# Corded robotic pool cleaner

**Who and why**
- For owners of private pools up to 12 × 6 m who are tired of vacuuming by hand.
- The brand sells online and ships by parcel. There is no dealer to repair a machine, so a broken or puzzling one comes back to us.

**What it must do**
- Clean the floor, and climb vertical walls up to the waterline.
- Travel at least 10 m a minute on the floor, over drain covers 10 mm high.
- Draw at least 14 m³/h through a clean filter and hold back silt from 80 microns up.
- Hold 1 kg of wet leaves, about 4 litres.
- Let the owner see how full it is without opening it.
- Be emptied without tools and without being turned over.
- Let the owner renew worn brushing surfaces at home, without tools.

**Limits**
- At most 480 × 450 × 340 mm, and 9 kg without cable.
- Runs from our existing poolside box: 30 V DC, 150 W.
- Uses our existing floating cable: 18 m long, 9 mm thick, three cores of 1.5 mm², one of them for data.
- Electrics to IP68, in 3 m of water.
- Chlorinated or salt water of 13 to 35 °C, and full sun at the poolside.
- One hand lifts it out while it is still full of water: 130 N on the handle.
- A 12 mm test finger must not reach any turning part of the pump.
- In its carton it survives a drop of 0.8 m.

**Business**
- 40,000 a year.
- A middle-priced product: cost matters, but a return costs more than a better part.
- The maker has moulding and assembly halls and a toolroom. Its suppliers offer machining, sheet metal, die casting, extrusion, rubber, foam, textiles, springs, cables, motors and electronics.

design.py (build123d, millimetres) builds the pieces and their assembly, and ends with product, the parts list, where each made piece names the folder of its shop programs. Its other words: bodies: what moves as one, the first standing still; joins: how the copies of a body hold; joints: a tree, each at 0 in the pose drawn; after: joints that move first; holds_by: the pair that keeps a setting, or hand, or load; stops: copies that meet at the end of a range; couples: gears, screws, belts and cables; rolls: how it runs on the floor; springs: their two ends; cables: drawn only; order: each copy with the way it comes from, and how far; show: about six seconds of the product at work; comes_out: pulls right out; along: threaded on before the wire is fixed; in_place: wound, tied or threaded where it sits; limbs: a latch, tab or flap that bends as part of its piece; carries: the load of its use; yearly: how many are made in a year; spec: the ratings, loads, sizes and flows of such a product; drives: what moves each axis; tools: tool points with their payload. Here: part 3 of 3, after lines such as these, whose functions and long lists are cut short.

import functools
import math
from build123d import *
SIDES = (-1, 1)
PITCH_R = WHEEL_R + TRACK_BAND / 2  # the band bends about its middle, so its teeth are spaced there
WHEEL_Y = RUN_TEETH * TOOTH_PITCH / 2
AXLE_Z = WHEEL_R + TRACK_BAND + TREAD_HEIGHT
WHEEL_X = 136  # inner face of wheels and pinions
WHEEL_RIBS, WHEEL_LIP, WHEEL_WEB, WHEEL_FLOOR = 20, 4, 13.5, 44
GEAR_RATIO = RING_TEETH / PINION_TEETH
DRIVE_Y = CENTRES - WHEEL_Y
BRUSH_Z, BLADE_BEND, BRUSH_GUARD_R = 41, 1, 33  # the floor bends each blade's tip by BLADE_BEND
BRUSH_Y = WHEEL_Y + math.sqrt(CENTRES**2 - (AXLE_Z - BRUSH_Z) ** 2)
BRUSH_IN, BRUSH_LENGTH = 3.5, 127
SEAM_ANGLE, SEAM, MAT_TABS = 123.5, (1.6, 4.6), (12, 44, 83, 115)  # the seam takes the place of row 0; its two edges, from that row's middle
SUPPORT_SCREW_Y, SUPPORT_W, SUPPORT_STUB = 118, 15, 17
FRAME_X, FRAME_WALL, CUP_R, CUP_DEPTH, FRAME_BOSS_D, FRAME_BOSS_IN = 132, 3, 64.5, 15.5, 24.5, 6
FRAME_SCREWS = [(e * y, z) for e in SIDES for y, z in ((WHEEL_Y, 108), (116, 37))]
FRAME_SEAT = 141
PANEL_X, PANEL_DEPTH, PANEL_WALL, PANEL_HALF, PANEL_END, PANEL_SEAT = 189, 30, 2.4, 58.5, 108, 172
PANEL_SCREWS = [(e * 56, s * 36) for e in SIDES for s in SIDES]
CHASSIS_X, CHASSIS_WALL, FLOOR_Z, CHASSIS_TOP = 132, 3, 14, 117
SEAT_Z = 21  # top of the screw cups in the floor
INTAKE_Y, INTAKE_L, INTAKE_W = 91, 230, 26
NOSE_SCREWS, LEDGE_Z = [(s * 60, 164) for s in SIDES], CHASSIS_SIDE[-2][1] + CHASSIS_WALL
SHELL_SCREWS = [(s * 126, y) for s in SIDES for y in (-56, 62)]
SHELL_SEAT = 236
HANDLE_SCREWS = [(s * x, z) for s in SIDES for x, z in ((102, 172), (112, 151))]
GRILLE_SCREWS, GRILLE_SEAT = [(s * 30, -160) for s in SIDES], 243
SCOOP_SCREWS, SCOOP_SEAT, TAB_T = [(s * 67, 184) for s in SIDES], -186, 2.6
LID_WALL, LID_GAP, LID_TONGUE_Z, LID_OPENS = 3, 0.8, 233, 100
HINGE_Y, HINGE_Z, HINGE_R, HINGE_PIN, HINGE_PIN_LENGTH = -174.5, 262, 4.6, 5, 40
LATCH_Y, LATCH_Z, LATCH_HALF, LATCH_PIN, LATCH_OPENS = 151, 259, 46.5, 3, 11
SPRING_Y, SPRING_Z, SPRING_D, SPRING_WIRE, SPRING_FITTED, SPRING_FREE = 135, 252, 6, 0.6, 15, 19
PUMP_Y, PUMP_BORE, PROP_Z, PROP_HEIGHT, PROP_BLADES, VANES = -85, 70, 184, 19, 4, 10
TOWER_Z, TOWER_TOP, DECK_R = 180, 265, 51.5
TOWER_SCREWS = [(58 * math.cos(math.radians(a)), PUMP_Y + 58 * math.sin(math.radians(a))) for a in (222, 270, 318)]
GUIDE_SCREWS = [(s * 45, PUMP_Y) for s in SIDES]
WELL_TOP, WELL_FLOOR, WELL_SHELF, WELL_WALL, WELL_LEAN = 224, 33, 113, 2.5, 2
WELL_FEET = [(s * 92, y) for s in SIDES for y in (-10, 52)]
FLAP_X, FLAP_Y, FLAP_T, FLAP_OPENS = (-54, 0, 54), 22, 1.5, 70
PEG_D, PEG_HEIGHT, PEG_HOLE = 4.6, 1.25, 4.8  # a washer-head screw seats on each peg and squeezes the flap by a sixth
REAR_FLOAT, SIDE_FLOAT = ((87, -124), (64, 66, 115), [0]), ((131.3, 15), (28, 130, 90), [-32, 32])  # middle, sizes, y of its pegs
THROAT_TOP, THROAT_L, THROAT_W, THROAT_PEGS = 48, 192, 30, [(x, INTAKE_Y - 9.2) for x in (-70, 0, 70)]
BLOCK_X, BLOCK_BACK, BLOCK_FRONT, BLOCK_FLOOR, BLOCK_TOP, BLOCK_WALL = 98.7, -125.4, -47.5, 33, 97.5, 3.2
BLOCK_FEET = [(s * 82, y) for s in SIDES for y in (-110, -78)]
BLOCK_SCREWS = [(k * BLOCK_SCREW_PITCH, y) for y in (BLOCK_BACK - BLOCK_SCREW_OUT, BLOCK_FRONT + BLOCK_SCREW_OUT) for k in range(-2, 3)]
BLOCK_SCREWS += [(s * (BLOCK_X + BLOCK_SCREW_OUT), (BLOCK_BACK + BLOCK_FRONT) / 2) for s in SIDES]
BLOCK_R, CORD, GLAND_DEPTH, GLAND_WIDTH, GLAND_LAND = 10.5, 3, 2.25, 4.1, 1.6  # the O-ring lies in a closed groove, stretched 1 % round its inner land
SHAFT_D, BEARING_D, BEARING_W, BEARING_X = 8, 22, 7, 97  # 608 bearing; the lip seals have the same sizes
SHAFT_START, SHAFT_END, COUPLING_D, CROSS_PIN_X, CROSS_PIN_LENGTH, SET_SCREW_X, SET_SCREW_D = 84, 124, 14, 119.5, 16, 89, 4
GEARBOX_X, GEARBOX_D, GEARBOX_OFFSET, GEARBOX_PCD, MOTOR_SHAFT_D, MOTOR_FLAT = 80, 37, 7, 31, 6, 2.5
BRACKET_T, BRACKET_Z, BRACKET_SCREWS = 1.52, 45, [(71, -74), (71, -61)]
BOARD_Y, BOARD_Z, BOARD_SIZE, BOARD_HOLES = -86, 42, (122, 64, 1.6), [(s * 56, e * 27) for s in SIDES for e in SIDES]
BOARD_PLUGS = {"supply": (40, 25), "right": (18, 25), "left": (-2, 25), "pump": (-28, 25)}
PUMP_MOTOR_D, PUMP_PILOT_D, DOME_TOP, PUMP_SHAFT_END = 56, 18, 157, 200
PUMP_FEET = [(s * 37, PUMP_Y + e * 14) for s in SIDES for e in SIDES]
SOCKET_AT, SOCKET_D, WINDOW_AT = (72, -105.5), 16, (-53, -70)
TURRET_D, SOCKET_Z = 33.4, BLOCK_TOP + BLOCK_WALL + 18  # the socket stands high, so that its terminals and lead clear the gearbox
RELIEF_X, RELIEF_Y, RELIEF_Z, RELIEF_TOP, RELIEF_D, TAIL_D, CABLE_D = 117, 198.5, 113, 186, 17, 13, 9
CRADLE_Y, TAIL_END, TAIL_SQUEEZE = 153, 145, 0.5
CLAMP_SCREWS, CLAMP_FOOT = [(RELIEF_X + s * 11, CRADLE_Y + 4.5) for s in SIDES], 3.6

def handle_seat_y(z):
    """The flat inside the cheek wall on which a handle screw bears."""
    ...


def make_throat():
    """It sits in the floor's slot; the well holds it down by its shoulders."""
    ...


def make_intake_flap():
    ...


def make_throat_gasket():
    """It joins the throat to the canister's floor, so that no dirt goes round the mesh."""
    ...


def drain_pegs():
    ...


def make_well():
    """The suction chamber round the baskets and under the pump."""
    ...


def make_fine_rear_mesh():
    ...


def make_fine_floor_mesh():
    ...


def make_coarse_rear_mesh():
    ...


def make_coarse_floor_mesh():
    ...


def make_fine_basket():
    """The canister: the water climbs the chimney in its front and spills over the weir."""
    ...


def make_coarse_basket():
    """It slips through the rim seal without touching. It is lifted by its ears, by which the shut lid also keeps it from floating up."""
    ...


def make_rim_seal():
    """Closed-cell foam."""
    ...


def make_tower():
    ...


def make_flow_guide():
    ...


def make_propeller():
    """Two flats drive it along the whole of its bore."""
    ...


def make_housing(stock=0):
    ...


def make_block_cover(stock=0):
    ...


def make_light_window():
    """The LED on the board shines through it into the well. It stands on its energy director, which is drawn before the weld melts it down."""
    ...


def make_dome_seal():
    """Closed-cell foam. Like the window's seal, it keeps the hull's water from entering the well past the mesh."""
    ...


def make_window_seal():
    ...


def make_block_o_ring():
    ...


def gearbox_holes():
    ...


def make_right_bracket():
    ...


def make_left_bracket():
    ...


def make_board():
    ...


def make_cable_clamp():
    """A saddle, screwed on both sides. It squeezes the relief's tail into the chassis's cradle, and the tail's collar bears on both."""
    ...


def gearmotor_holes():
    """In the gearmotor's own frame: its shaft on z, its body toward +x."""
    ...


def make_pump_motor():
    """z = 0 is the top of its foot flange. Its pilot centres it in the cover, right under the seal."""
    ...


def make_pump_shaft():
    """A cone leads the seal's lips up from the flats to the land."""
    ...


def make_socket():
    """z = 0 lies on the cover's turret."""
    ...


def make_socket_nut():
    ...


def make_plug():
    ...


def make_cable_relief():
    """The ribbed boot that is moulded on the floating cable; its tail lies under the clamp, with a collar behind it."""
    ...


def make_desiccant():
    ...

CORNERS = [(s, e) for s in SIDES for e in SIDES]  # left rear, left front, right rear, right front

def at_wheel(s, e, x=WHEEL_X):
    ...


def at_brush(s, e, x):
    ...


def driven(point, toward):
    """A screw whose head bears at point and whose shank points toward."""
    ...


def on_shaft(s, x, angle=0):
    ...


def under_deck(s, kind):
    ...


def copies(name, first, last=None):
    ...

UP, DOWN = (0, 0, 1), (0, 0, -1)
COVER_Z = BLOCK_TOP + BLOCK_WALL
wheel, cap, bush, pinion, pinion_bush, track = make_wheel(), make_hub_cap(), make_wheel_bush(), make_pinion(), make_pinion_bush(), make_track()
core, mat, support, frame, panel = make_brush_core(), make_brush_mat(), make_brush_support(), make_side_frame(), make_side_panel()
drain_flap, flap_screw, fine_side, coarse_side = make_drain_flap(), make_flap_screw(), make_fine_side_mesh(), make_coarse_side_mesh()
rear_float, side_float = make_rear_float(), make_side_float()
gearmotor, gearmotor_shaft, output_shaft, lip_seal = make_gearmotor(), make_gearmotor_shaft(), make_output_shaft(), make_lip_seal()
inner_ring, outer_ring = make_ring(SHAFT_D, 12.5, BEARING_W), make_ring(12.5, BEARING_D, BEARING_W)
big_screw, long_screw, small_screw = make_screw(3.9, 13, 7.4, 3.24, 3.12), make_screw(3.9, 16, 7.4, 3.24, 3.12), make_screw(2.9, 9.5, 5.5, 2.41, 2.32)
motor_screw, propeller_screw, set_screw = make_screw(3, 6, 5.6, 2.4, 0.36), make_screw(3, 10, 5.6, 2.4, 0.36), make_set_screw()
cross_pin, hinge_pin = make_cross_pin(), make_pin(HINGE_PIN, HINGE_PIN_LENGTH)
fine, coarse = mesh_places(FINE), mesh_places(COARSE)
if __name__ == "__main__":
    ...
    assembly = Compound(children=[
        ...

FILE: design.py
        *[at_brush(s, e, WHEEL_X) * pinion for s, e in CORNERS],  # Pinion
        *[on_shaft(s, WHEEL_X) * pinion for s in SIDES],  # Pinion
        *[on_shaft(s, FRAME_X) * pinion_bush for s in SIDES],  # Pinion bush
        *[at_brush(s, e, BRUSH_IN) * core for s, e in CORNERS],  # Brush core
        *[at_brush(s, e, BRUSH_IN) * Rot(0, 0, SEAM_ANGLE) * mat for s, e in CORNERS],  # Brush mat
        *[Rot(0, 0, 90 - 90 * e) * support for e in SIDES],  # Brush support
        Location() * make_throat(),  # Intake throat-1
        Location() * make_intake_flap(),  # Intake flap-1
        Pos(0, INTAKE_Y, WELL_FLOOR + WELL_WALL) * make_throat_gasket(),  # Throat gasket-1
        Location() * make_well(),  # Filter well-1
        *[Pos(x, FLAP_Y, WELL_FLOOR - FLAP_T) * drain_flap for x in FLAP_X],  # Drain flap
        *[under_deck(s, REAR_FLOAT) * rear_float for s in SIDES],  # Rear float
        *[under_deck(s, SIDE_FLOAT) * side_float for s in SIDES],  # Side float
        Location() * make_fine_basket(),  # Fine basket-1
        *[place * fine_side for place in fine["side"]],  # Fine side mesh
        fine["rear"][0] * make_fine_rear_mesh(),  # Fine rear mesh-1
        fine["floor"][0] * make_fine_floor_mesh(),  # Fine floor mesh-1
        Location() * make_rim_seal(),  # Rim seal-1
        Location() * make_coarse_basket(),  # Coarse basket-1
        *[place * coarse_side for place in coarse["side"]],  # Coarse side mesh
        coarse["rear"][0] * make_coarse_rear_mesh(),  # Coarse rear mesh-1
        coarse["floor"][0] * make_coarse_floor_mesh(),  # Coarse floor mesh-1
        Pos(0, PUMP_Y) * make_tower(),  # Pump tower-1
        Pos(0, PUMP_Y) * make_flow_guide(),  # Flow guide-1
        Pos(0, PUMP_Y, PROP_Z) * make_propeller(),  # Propeller-1
        Location() * make_housing(),  # Motor housing-1
        Location() * make_block_cover(),  # Motor cover-1
        Pos(0, 0, BLOCK_TOP - GLAND_DEPTH / 2) * make_block_o_ring(),  # Housing O-ring-1
        Pos(*WINDOW_AT, COVER_Z) * make_light_window(),  # Light window-1
        Pos(0, PUMP_Y, COVER_Z) * make_dome_seal(),  # Dome seal-1
        Pos(*WINDOW_AT, COVER_Z + 2.2) * make_window_seal(),  # Window seal-1
        Pos(0, BOARD_Y, BOARD_Z) * make_board(),  # Control board-1
        Location() * make_left_bracket(),  # Left motor bracket-1
        Location() * make_right_bracket(),  # Right motor bracket-1
        *[on_shaft(s, GEARBOX_X) * gearmotor for s in SIDES],  # Gearmotor
        *[on_shaft(s, GEARBOX_X, 90) * gearmotor_shaft for s in SIDES],  # Gearmotor shaft
        *[on_shaft(s, BEARING_X, 90) * output_shaft for s in SIDES],  # Output shaft
        *[Pos(s * SET_SCREW_X, DRIVE_Y, AXLE_Z + MOTOR_FLAT + 4) * set_screw for s in SIDES],  # Set screw
        *[driven((s * CROSS_PIN_X, DRIVE_Y + CROSS_PIN_LENGTH / 2, AXLE_Z), (0, 1, 0)) * cross_pin for s in SIDES],  # Cross pin
        *[on_shaft(s, BEARING_X) * inner_ring for s in SIDES],  # Bearing inner ring
        *[on_shaft(s, BEARING_X) * outer_ring for s in SIDES],  # Bearing outer ring
        *[on_shaft(s, BEARING_X + BEARING_W + 0.5) * lip_seal for s in SIDES],  # Shaft seal
        Pos(0, PUMP_Y, DOME_TOP + BLOCK_WALL) * lip_seal,  # Shaft seal-3
        Pos(0, PUMP_Y, BLOCK_TOP) * make_pump_motor(),  # Pump motor-1
        Pos(0, PUMP_Y, BLOCK_TOP) * make_pump_shaft(),  # Pump motor shaft-1
        Pos(-66, -102, BLOCK_TOP) * make_desiccant(),  # Desiccant-1
        Pos(*SOCKET_AT, SOCKET_Z) * make_socket(),  # Power socket-1
        Pos(*SOCKET_AT, SOCKET_Z - BLOCK_WALL - 4) * make_socket_nut(),  # Socket nut-1
        Pos(*SOCKET_AT, SOCKET_Z) * make_plug(),  # Cable plug-1
        Pos(RELIEF_X, RELIEF_Y, RELIEF_Z) * make_cable_relief(),  # Cable relief-1
        Location() * make_cable_clamp(),  # Cable clamp-1
        *[driven((*at, COVER_Z), DOWN) * big_screw for at in BLOCK_SCREWS],  # Cover screw
        *[driven((*at, BLOCK_TOP - 3), UP) * big_screw for at in PUMP_FEET],  # Pump motor screw
        *[driven((*at, SEAT_Z - CHASSIS_WALL), UP) * big_screw for at in BLOCK_FEET + WELL_FEET],  # Floor screw
        *[driven((0, e * SUPPORT_SCREW_Y, SEAT_Z - 3), UP) * big_screw for e in SIDES],  # Support screw
        *[driven((*at, SHELL_SEAT + 2.3), DOWN) * big_screw for at in SHELL_SCREWS],  # Shell screw
        *[driven((*at, CHASSIS_TOP + 2.3), DOWN) * big_screw for at in NOSE_SCREWS],  # Nose screw
        *[driven((x, handle_seat_y(z), z), (0, 1, 0)) * long_screw for x, z in HANDLE_SCREWS],  # Handle screw
        *[driven((s * (FRAME_SEAT + 2.8), *at), (-s, 0, 0)) * big_screw for s in SIDES for at in FRAME_SCREWS],  # Frame screw
        *[driven((s * (PANEL_SEAT - 2.6), y, AXLE_Z + z), (s, 0, 0)) * big_screw for s in SIDES for y, z in PANEL_SCREWS],  # Panel screw
        *[at_wheel(s, e, WHEEL_X + WHEEL_FLOOR + 2.9) * long_screw for s, e in CORNERS],  # Axle screw
        *[driven((x, BOARD_Y + y, BOARD_Z + BOARD_SIZE[2]), DOWN) * small_screw for x, y in BOARD_HOLES],  # Board screw
        *[driven((s * x, y, BRACKET_Z + BRACKET_T), DOWN) * small_screw for s in SIDES for x, y in BRACKET_SCREWS],  # Bracket screw
        *[driven((*at, WELL_TOP + WELL_WALL), DOWN) * small_screw for at in TOWER_SCREWS],  # Tower screw
        *[driven((*at, TOWER_TOP + 2.4), DOWN) * small_screw for at in GUIDE_SCREWS],  # Guide screw
        *[driven((*at, GRILLE_SEAT - 2.6), UP) * small_screw for at in GRILLE_SCREWS],  # Grille screw
        *[driven((x, SCOOP_SEAT + TAB_T, z), (0, -1, 0)) * small_screw for x, z in SCOOP_SCREWS],  # Scoop screw
        *[driven((*at, CHASSIS_TOP + CLAMP_FOOT), DOWN) * long_screw for at in CLAMP_SCREWS],  # Clamp screw
        *[driven((*at, THROAT_TOP + PEG_HEIGHT), DOWN) * flap_screw for at in THROAT_PEGS],  # Flap screw
        *[driven((*at, WELL_FLOOR - PEG_HEIGHT), UP) * flap_screw for at in drain_pegs()],  # Flap screw
        *[driven((s * (GEARBOX_X + BRACKET_T), *at), (-s, 0, 0)) * motor_screw for s in SIDES for at in gearbox_holes()],  # Gearmotor screw
        driven((0, PUMP_Y, PROP_Z + PROP_HEIGHT), DOWN) * propeller_screw,  # Propeller screw-1
    ])


def made(name, material, finish, **more):
    return {name: {"folder": name.lower().replace(" ", "_"), "material": material, "finish": finish, **more}}


def thread(d, pitch, start, end, male=False):
    return {"male": male, "d": d, "pitch": pitch, "from": start, "to": end}


def put(pieces, way=UP, travel=60):
    return {"put": [pieces] if isinstance(pieces, str) else pieces, "from": way, "travel": travel}


def hinge(name, at, axis=(1, 0, 0), on="frame", **more):
    return {"name": name, "type": "hinge", "on": on, "moves": name, "at": at, "axis": axis, **more}


def lead(d, *stations, finish="black rubber"):
    return {"d": d, "finish": finish, "through": [["frame", at, way] for at, way in stations]}


def travel(distance, pump, seconds):
    """Both tracks run to distance while the pump turns."""
    angle = round(math.degrees(distance / PITCH_R) * GEAR_RATIO)
    return {"move": {"roll": distance, "left drive": angle, "right drive": angle, "pump": pump, "intake flap": FLAP_OPENS}, "seconds": seconds, "steady": True}


def board_plug(name):
    x, y = BOARD_PLUGS[name]
    return x, BOARD_Y + y, BOARD_Z + BOARD_SIZE[2]


NAVY, BLACK, GLOSS_BLACK, SATIN_GREY, PALE = "#1d2342 plastic", "#232325 plastic", "#131314 plastic", "#4b4c4f plastic", "#dcd8d5 plastic"
NAMES = {-1: "left", 1: "right"}
ENDS = {-1: "rear", 1: "front"}
GEARMOTOR = "geared DC motor 37 mm, 30 V 15 W, 50:1, 100 rpm, with Hall encoder"
PUMP_MOTOR = "brushless pump motor 56 mm, 30 V 80 W, 2800 rpm, with built-in commutation, thermal cut-out, foot flange and 18 mm pilot"
FLOATING_CABLE = "floating cable 18 m, 3 x 1.5 mm2"
MESHES = {basket: [f"{basket} side mesh-1", f"{basket} side mesh-2", f"{basket} rear mesh-1", f"{basket} floor mesh-1"] for basket in ("Fine", "Coarse")}
FLAP_ROOT = THROAT_PEGS[0][1] + 7
SIDE_NUMBERS = list(enumerate(SIDES, 1))
CORNER_NUMBERS = [(n, s, e, f"{NAMES[s]} {ENDS[e]}") for n, (s, e) in enumerate(CORNERS, 1)]

product = {
    "name": "Tracked robotic pool cleaner",
    "yearly": 40000,
    "pieces": {
        **made("Chassis", "ABS", BLACK),
        **made("Shell", "ASA", NAVY),
        **made("Grille", "ASA", BLACK),
        **made("Front handle", "ASA", SATIN_GREY),
        **made("Lid", "PC", "#25272c clear"),
        **made("Latch", "acetal (POM)", SATIN_GREY),
        **made("Latch spring", "stainless steel 304", "stainless steel"),
        **made("Side frame", "PP-GF30", BLACK),
        **made("Side panel", "ASA", SATIN_GREY),
        **made("Track", "TPU", "#2b2b2c rubber"),  # polyether grade, 90 Shore A
        **made("Wheel", "acetal (POM)", GLOSS_BLACK),
        **made("Wheel bush", "HDPE", PALE),  # it takes up no water
        **made("Hub cap", "ASA", "#37383a plastic"),
        **made("Pinion", "acetal (POM)", PALE),
        **made("Pinion bush", "HDPE", PALE),
        **made("Brush core", "PP", PALE),
        **made("Brush mat", "TPE", PALE),
        **made("Brush support", "acetal (POM)", BLACK),
        **made("Intake throat", "PP", NAVY),
        **made("Intake flap", "rubber EPDM", "black rubber"),
        **made("Filter well", "PP", BLACK),
        **made("Drain flap", "rubber EPDM", "black rubber"),
        **made("Throat gasket", "foam", "black foam"),
        **made("Rear float", "foam", "dark grey foam"),
        **made("Side float", "foam", "dark grey foam"),
        **made("Fine basket", "PP", "#9da1a6 plastic"),
        **made("Coarse basket", "PP", BLACK),
        **{k: v for basket in MESHES for panel in ("side", "rear", "floor") for k, v in made(f"{basket} {panel} mesh", "fabric", "#c9ced6 fabric").items()},  # polyester, 60 and 150 microns
        **made("Rim seal", "foam", "black foam"),
        **made("Pump tower", "PP", BLACK),
        **made("Flow guide", "PP", BLACK),
        **made("Propeller", "PP-GF30", BLACK),
        **made("Motor housing", "PC-ABS", SATIN_GREY),
        **made("Motor cover", "PC-ABS", SATIN_GREY),
        **made("Light window", "PC", "clear"),
        **made("Dome seal", "foam", "black foam"),
        **made("Window seal", "foam", "black foam"),
        **made("Control board", "FR4", "green"),
        **made("Left motor bracket", "galvanised steel DX51D", "zinc steel"),
        **made("Right motor bracket", "galvanised steel DX51D", "zinc steel"),

        **made("Output shaft", "stainless steel 316", "stainless steel", threads=[thread(SET_SCREW_D, 0.7, (COUPLING_D / 2, 0, SET_SCREW_X - BEARING_X), (MOTOR_SHAFT_D / 2, 0, SET_SCREW_X - BEARING_X))]),
        **made("Cable clamp", "PP-GF30", BLACK),
        "Gearmotor": {"bought": GEARMOTOR, "finish": "zinc steel", "grams": 295, "threads": [thread(3, 0.5, (*at, 0), (*at, -6)) for at in gearmotor_holes()]},
        "Gearmotor shaft": {"bought": GEARMOTOR, "finish": "steel", "grams": 5},
        "Pump motor": {"bought": PUMP_MOTOR, "finish": "aluminium", "grams": 725},
        "Pump motor shaft": {"bought": PUMP_MOTOR, "finish": "stainless steel", "material": "stainless steel 316", "grams": 35, "threads": [thread(3, 0.5, (0, 0, PUMP_SHAFT_END - BLOCK_TOP), (0, 0, PUMP_SHAFT_END - BLOCK_TOP - 9))]},
        "Bearing inner ring": {"bought": "BEARING 608"},
        "Bearing outer ring": {"bought": "BEARING 608"},
        "Shaft seal": {"bought": "twin-lip shaft seal 8 x 22 x 7, NBR, stainless spring", "material": "rubber NBR", "finish": "black rubber", "grams": 4},
        "Housing O-ring": {"bought": "O-ring 165 x 3, EPDM", "material": "rubber EPDM", "finish": "black rubber", "grams": 4},
        "Desiccant": {"bought": "silica gel sachet 5 g, self-adhesive", "finish": "white plastic", "grams": 5},
        "Power socket": {"bought": "sealed 3-pin panel socket M16, IP68, 10 A, with face seal", "finish": "black plastic", "material": "PA6", "grams": 12, "threads": [thread(SOCKET_D, 1.5, (0, 0, -11), (0, 0, 0), True), thread(SOCKET_D, 1.5, (0, 0, 14), (0, 0, 3), True)]},
        "Socket nut": {"bought": "lock nut M16 x 1.5", "finish": "black plastic", "material": "PA6", "grams": 2, "threads": [thread(SOCKET_D, 1.5, (0, 0, 0), (0, 0, 4))]},
        "Cable plug": {"bought": f"sealed 3-pin angle plug, IP68, 10 A, moulded on the {FLOATING_CABLE}", "finish": "black plastic", "material": "PA6", "grams": 20, "threads": [thread(SOCKET_D, 1.5, (0, 0, 3.5), (0, 0, 14))]},
        "Cable relief": {"bought": f"ribbed strain relief, moulded on the {FLOATING_CABLE}", "finish": "black rubber", "material": "TPE", "grams": 25},
        "Hinge pin": {"bought": "centre-grooved pin ISO 8742 5 x 40", "material": "stainless steel 316", "finish": "stainless steel", "grams": 6},
        "Latch pin": {"bought": "hinge pin 3 x 93, knurled at one end", "material": "stainless steel 316", "finish": "stainless steel", "grams": 5},
        "Cross pin": {"bought": "slotted spring pin ISO 8752 3 x 16", "material": "stainless spring steel 301", "finish": "stainless steel", "grams": 0.7},
        "Flap screw": {"bought": "washer-head thread-forming screw 3 x 8 for plastics, A4", "material": "stainless steel 316", "finish": "stainless steel", "grams": 1, "threads": [thread(3, -1.3, (0, 0, 0), (0, 0, -8), True)]},
        "Set screw": {"bought": "ISO4026 M4x4"},
        "Gearmotor screw": {"bought": "ISO7045 M3x6"},
        "Propeller screw": {"bought": "ISO7045 M3x10", "finish": "stainless steel"},
        **{f"{use} screw": {"bought": f"TAPPING {size}", "finish": "stainless steel"} for size, uses in (
            ("3.9x13", ("Cover", "Pump motor", "Floor", "Support", "Shell", "Nose", "Frame", "Panel")),
            ("3.9x16", ("Handle", "Axle", "Clamp")),
            ("2.9x9.5", ("Board", "Bracket", "Tower", "Guide", "Grille", "Scoop"))) for use in uses},
    },
    "bodies": {
        "frame": ["Chassis-1"],
        **{f"{NAMES[s]} drive": [f"Gearmotor shaft-{n}", f"Output shaft-{n}", f"Set screw-{n}", f"Cross pin-{n}", f"Bearing inner ring-{n}", f"Pinion-{n + 4}"] for n, s in SIDE_NUMBERS},
        **{f"{corner} wheel": [f"Wheel-{n}", f"Hub cap-{n}"] for n, s, e, corner in CORNER_NUMBERS},
        **{f"{corner} brush": [f"Brush core-{n}", f"Brush mat-{n}", f"Pinion-{n}"] for n, s, e, corner in CORNER_NUMBERS},
        "pump": ["Pump motor shaft-1", "Propeller-1", "Propeller screw-1"],
        "lid": ["Lid-1", "Latch spring-1"],
        "latch": ["Latch-1", "Latch pin-1"],
        "canister": ["Fine basket-1", "Rim seal-1", "Coarse basket-1", *MESHES["Fine"], *MESHES["Coarse"]],
    },
    "joins": [
        *([f"Hub cap-{n}", f"Wheel-{n}", "snap"] for n in range(1, 5)),
        *([f"Brush mat-{n}", f"Brush core-{n}", "press"] for n in range(1, 5)),
        *(pair for n in (1, 2) for pair in (
            [f"Hinge pin-{n}", "Shell-1", "press"], [f"Cross pin-{n}", f"Output shaft-{n}", "press"],
            [f"Bearing inner ring-{n}", f"Output shaft-{n}", "press"], [f"Bearing outer ring-{n}", "Motor housing-1", "press"],
            [f"Shaft seal-{n}", "Motor housing-1", "press"], [f"Pinion bush-{n}", f"Side frame-{n}", "press"],
            [f"Rear float-{n}", "Filter well-1", "press"], [f"Side float-{n}", "Filter well-1", "press"])),
        *([mesh, f"{basket} basket-1", "overmould"] for basket in MESHES for mesh in MESHES[basket]),
        ["Latch pin-1", "Latch-1", "press"],
        ["Shaft seal-3", "Motor cover-1", "press"],
        ["Throat gasket-1", "Intake throat-1", "press"],
        ["Dome seal-1", "Motor cover-1", "press"],
        ["Window seal-1", "Light window-1", "press"],
        ["Rim seal-1", "Fine basket-1", "press"],
        ["Coarse basket-1", "Fine basket-1", "rests"],
        ["Light window-1", "Motor cover-1", "weld"],  # ultrasonic
        ["Desiccant-1", "Motor cover-1", "glue"],
        ["Cable relief-1", "Cable clamp-1", "clamp"],
    ],
    "joints": [
        *(hinge(f"{NAMES[s]} drive", (s * BEARING_X, DRIVE_Y, AXLE_Z), (-1, 0, 0)) for s in SIDES),
        *(hinge(f"{corner} wheel", (s * 162, e * WHEEL_Y, AXLE_Z), (-1, 0, 0)) for n, s, e, corner in CORNER_NUMBERS),
        *(hinge(f"{corner} brush", (s * 66, e * BRUSH_Y, BRUSH_Z), (-1, 0, 0)) for n, s, e, corner in CORNER_NUMBERS),
        hinge("pump", (0, PUMP_Y, DOME_TOP), UP),
        hinge("lid", (0, HINGE_Y, HINGE_Z), range=[0, LID_OPENS], after={"latch": LATCH_OPENS}, holds_by="hand"),
        hinge("latch", (0, LATCH_Y, LATCH_Z), on="lid", range=[0, LATCH_OPENS]),
        {"name": "canister", "type": "slide", "on": "frame", "moves": "canister", "at": (0, 20, WELL_TOP), "axis": UP, "range": [0, 260], "after": {"latch": LATCH_OPENS, "lid": LID_OPENS}, "comes_out": True, "holds_by": "hand"},
    ],
    "stops": [
        {"joint": "lid", "at": LID_OPENS, "between": ["Lid-1", "Shell-1"]},
        {"joint": "latch", "at": 0, "between": ["Latch-1", "Lid-1"]},
        {"joint": "latch", "at": LATCH_OPENS, "between": ["Latch-1", "Lid-1"]},
        {"joint": "canister", "at": 0, "between": ["Fine basket-1", "Filter well-1"]},
    ],
    "limbs": [{"name": "intake flap", "of": "Intake flap-1", "box": [(-THROAT_L, FLAP_ROOT, THROAT_TOP - 1), (THROAT_L, INTAKE_Y + THROAT_W, THROAT_TOP + 3)], "at": (0, FLAP_ROOT, THROAT_TOP + FLAP_T), "axis": (1, 0, 0), "range": [0, FLAP_OPENS]}],
    "couples": [
        *({"follows": f"{NAMES[s]} rear wheel", "drive": f"{NAMES[s]} drive", "ratio": 1 / GEAR_RATIO, "between": [f"Wheel-{2 * n - 1}", f"Pinion-{n + 4}"]} for n, s in SIDE_NUMBERS),
        *({"follows": f"{NAMES[s]} front wheel", "drive": f"{NAMES[s]} rear wheel", "between": [f"Wheel-{2 * n}", f"Wheel-{2 * n - 1}"], "belt": f"Track-{n}"} for n, s in SIDE_NUMBERS),
        *({"follows": f"{corner} brush", "drive": f"{corner} wheel", "ratio": GEAR_RATIO, "between": [f"Pinion-{n}", f"Wheel-{n}"]} for n, s, e, corner in CORNER_NUMBERS),
    ],
    "rolls": {"along": (0, 1, 0), "wheels": []},
    "springs": [{"copy": "Latch spring-1", "from": ["lid", (0, SPRING_Y, SPRING_Z)], "to": ["latch", (0, SPRING_Y, SPRING_Z + SPRING_FITTED)]}],
    "drives": [
        *({"joint": f"{NAMES[s]} drive", "by": [f"Gearmotor-{n}", f"Gearmotor shaft-{n}"], "rated": 0.9, "peak": 2.4, "speed": 600} for n, s in SIDE_NUMBERS),
        {"joint": "pump", "by": ["Pump motor-1", "Pump motor shaft-1"], "rated": 0.27, "peak": 0.55, "speed": 16800},
    ],
    "tools": [{"on": "Fine basket-1", "at": (0, 20, 100), "payload_kg": 1}],
    # Rails. 30 V, 5 A: from the poolside box through the floating cable, its plug and the socket to J1, the 6.3 A fuse and a current monitor.
    # The controller holds the sum to 5 A: the pump starts before the tracks, and is throttled while they start or stall (2 x 2.1 A + 0.7 A at the worst).
    # 3.3 V, 0.1 A: from the step-down converter, for controller, monitor, gyroscope and encoders. The controller stops all drives if its own sensor reads 70 C.
    # Data: the third core, pulled up to 30 V in the box; a current-limited transistor sends, a clamped divider receives.
    # Gearmotors (0.8 A, 2 A peak) and their Hall encoders: a DRV8871 bridge each, six-core leads to J2 and J3.
    # Pump (3.2 A, 4.5 A peak): a MOSFET and a shunt, four-core lead to J4. The stop key on the box takes the 30 V away. There is no brake.
    "cables": [
        lead(CABLE_D, ((SOCKET_AT[0] + 22, SOCKET_AT[1], SOCKET_Z + 23.5), (1, 0, 0)), ((122, SOCKET_AT[1] + 28, 134), (0, 1, -0.4)), ((122, -30, 120), (0, 1, -0.1)),
             ((121, 70, RELIEF_Z), (0, 1, 0)), ((RELIEF_X, TAIL_END, RELIEF_Z), (0, 1, 0)), finish="grey rubber"),
        # The leads from the cover's socket and pump motor lie in a loop, so that the cover can stand beside the housing while they are plugged in
        lead(4, ((*SOCKET_AT, SOCKET_Z - 11), DOWN), ((SOCKET_AT[0], -92, 91.5), (0, 1, 0)), ((58, -78, 88), (-1, 0, -0.1)), ((-20, -78, 86), (-1, 0, 0)), ((-33, -75, 73), DOWN),
             ((-20, -72, 60), (1, 0, 0)), ((8, -70, 73), (1, 0.2, 0.3)), ((27, -63, 76), (1, 0.2, 0)), ((40, -61, 62), DOWN), (board_plug("supply"), DOWN)),
        lead(4, ((-14, -66, BLOCK_TOP - 3), DOWN), ((0, -65, 81), (1, 0, 0)), ((52, -68, 83), (1, 0, 0)), ((65, -63, 72), (0, 0.5, -1)), ((52, -56, 63), (-1, 0, 0)),
             ((10, -55, 71), (-1, 0, 0.1)), ((-15, -58, 75), (-1, -0.15, 0)), ((-28, -61, 62), DOWN), (board_plug("pump"), DOWN)),
        lead(3.5, ((8, DRIVE_Y + GEARBOX_OFFSET + 15, AXLE_Z), (0, 1, 0)), (board_plug("right"), DOWN)),
        lead(3.5, ((-8, DRIVE_Y + GEARBOX_OFFSET + 15, AXLE_Z), (0, 1, 0)), (board_plug("left"), DOWN)),
    ],
    "order": [
        {"put": ["Chassis-1"]},
        {"group": "throat", "steps": [{"put": ["Intake throat-1"]}, put("Intake flap-1"), put(copies("Flap screw", 1, 3), travel=20)]},
        put("@throat", travel=130),
        *({"group": f"{NAMES[s]} motor", "steps": [
            {"put": [f"{NAMES[s].title()} motor bracket-1"]},
            put([f"Gearmotor-{n}", f"Gearmotor shaft-{n}"], (-s, 0, 0)),
            put(copies("Gearmotor screw", 4 * n - 3, 4 * n), (s, 0, 0), 20)]} for n, s in SIDE_NUMBERS),
        {"group": "cover", "steps": [
            {"put": ["Motor cover-1"]}, put("Light window-1"), put("Power socket-1"), put("Socket nut-1", DOWN), put("Desiccant-1", DOWN),
            put(["Pump motor-1", "Pump motor shaft-1"], DOWN, 130), put(copies("Pump motor screw", 1, 4), DOWN, 30), put("Shaft seal-3"), put("Dome seal-1"), put("Window seal-1")]},
        *({"group": f"{NAMES[s]} shaft", "steps": [{"put": [f"Output shaft-{n}"]}, put([f"Bearing inner ring-{n}", f"Bearing outer ring-{n}"], (s, 0, 0))]} for n, s in SIDE_NUMBERS),
        {"group": "block", "steps": [
            {"put": ["Motor housing-1"]}, put("Control board-1", travel=70), put(copies("Board screw", 1, 4), travel=70),
            put("@left motor", travel=70), put("@right motor", travel=70),
            *(put(f"@{NAMES[s]} shaft", (s, 0, 0)) for s in SIDES),  # pressed in by the outer ring; the socket only slides on the motor's shaft
            put(copies("Bracket screw", 1, 4), travel=70),  # the bearings have lined up the gearmotors
            *(step for n, s in SIDE_NUMBERS for step in (put(f"Set screw-{n}"), put(f"Shaft seal-{n}", (s, 0, 0)), put(f"Cross pin-{n}", (0, -1, 0), 40))),
            put("Housing O-ring-1"), put("@cover"), put(copies("Cover screw", 1, len(BLOCK_SCREWS)), travel=120)]},
        put("@block", travel=130), put(copies("Floor screw", 1, 4), DOWN, 30),
        put("Cable plug-1", travel=110), put("Cable relief-1", travel=100), put("Cable clamp-1", travel=100), put(copies("Clamp screw", 1, 2), travel=100),
        {"group": "well", "steps": [
            {"put": ["Filter well-1"]}, put(copies("Drain flap", 1, 3), DOWN, 30), put(copies("Flap screw", 4, 9), DOWN, 30),
            put([*copies("Rear float", 1, 2), *copies("Side float", 1, 2)], DOWN, 210)]},
        put("@well", travel=200), put(copies("Floor screw", 5, 8), DOWN, 30), put("Throat gasket-1", travel=210),
        put("Propeller-1"), put("Propeller screw-1"), put("Pump tower-1", travel=70), put(copies("Tower screw", 1, 3)), put("Flow guide-1"), put(copies("Guide screw", 1, 2), travel=30),
        {"group": "hood", "steps": [
            {"put": ["Shell-1"]}, put("Grille-1", (0, -1, 0), 70), put(copies("Grille screw", 1, 2), DOWN, 170), put(copies("Scoop screw", 1, 2), (0, 1, 0), 30),
            put("Front handle-1", (0, 1, 0), 100), put(copies("Handle screw", 1, 4), (0, -1, 0), 30)]},
        put("@hood", travel=200), put(copies("Shell screw", 1, 4)), put(copies("Nose screw", 1, 2), travel=150),
        *({"group": f"{corner} roller", "steps": [{"put": [f"Brush core-{n}"]}, {"put": [f"Brush mat-{n}"], "in_place": "wound"}]} for n, s, e, corner in CORNER_NUMBERS),
        *(step for n, e in SIDE_NUMBERS for step in (
            {"group": f"{ENDS[e]} brush line", "steps": [{"put": [f"Brush support-{n}"]}, *(put(f"@{NAMES[s]} {ENDS[e]} roller", (s, 0, 0), 30) for s in SIDES)]},
            put(f"@{ENDS[e]} brush line", (0, e, 0), 130), put(f"Support screw-{n}", DOWN, 30))),
        *(step for n, s in SIDE_NUMBERS for step in (
            {"group": f"{NAMES[s]} side", "steps": [{"put": [f"Side frame-{n}"]}, put(f"Pinion bush-{n}", (s, 0, 0)), put(f"Side panel-{n}", (s, 0, 0)), put(copies("Panel screw", 4 * n - 3, 4 * n), (-s, 0, 0), 70)]},
            put(f"@{NAMES[s]} side", (s, 0, 0)), put(copies("Frame screw", 4 * n - 3, 4 * n), (s, 0, 0), 70),
            put([*copies("Pinion", 2 * n - 1, 2 * n), f"Pinion-{n + 4}"], (s, 0, 0), 80),
            *(put(copies(piece, 2 * n - 1, 2 * n), (s, 0, 0), 70) for piece in ("Wheel", "Wheel bush", "Axle screw", "Hub cap")),
            put(f"Track-{n}", (s, 0, 0)))),
        *({"group": f"{basket.lower()} filter", "steps": [{"put": [f"{basket} basket-1"]}, *(put(mesh, travel=200) for mesh in MESHES[basket])]} for basket in MESHES),
        put("@fine filter", travel=240), put("Rim seal-1"), put("@coarse filter", travel=240),
        {"group": "top", "steps": [{"put": ["Lid-1"]}, put("Latch spring-1"), put("Latch-1", (0, 1, 0.4)), put("Latch pin-1", (1, 0, 0), 200)]},
        {"put": ["@top"], "path": [(0, 6, 0), (0, 0, 90)]},
        *(put(f"Hinge pin-{n}", (s, 0, 0), 130) for n, s in SIDE_NUMBERS),
    ],
    "show": [
        travel(380, 2880, 2),
        travel(190, 4320, 1),
        {"move": {"intake flap": 0, "latch": LATCH_OPENS}, "seconds": 0.4},
        {"move": {"lid": LID_OPENS}, "seconds": 1.1},
        {"move": {"canister": 200}, "seconds": 1.5},
    ],
    "carries": [{"on": ["Coarse basket-1"], "newtons": 10}],
    "spec": {"size": [400, 430, 300], "grams": 8000, "volts": 30, "watts": 150, "ip": 68,  # the hull floods; only the motor block is sealed
             "flows": [{"of": "water", "bar": 0.05, "in": (0, INTAKE_Y + 4, FLOOR_Z + 3), "out": (20, PUMP_Y + 6, 284), "open": {"intake flap": FLAP_OPENS}, "bore": 6}],
             "loads": [{"on": "Front handle-1", "newtons": 130, "way": (0, 1, 0)}]},  # lifted out of the pool, full of water
}
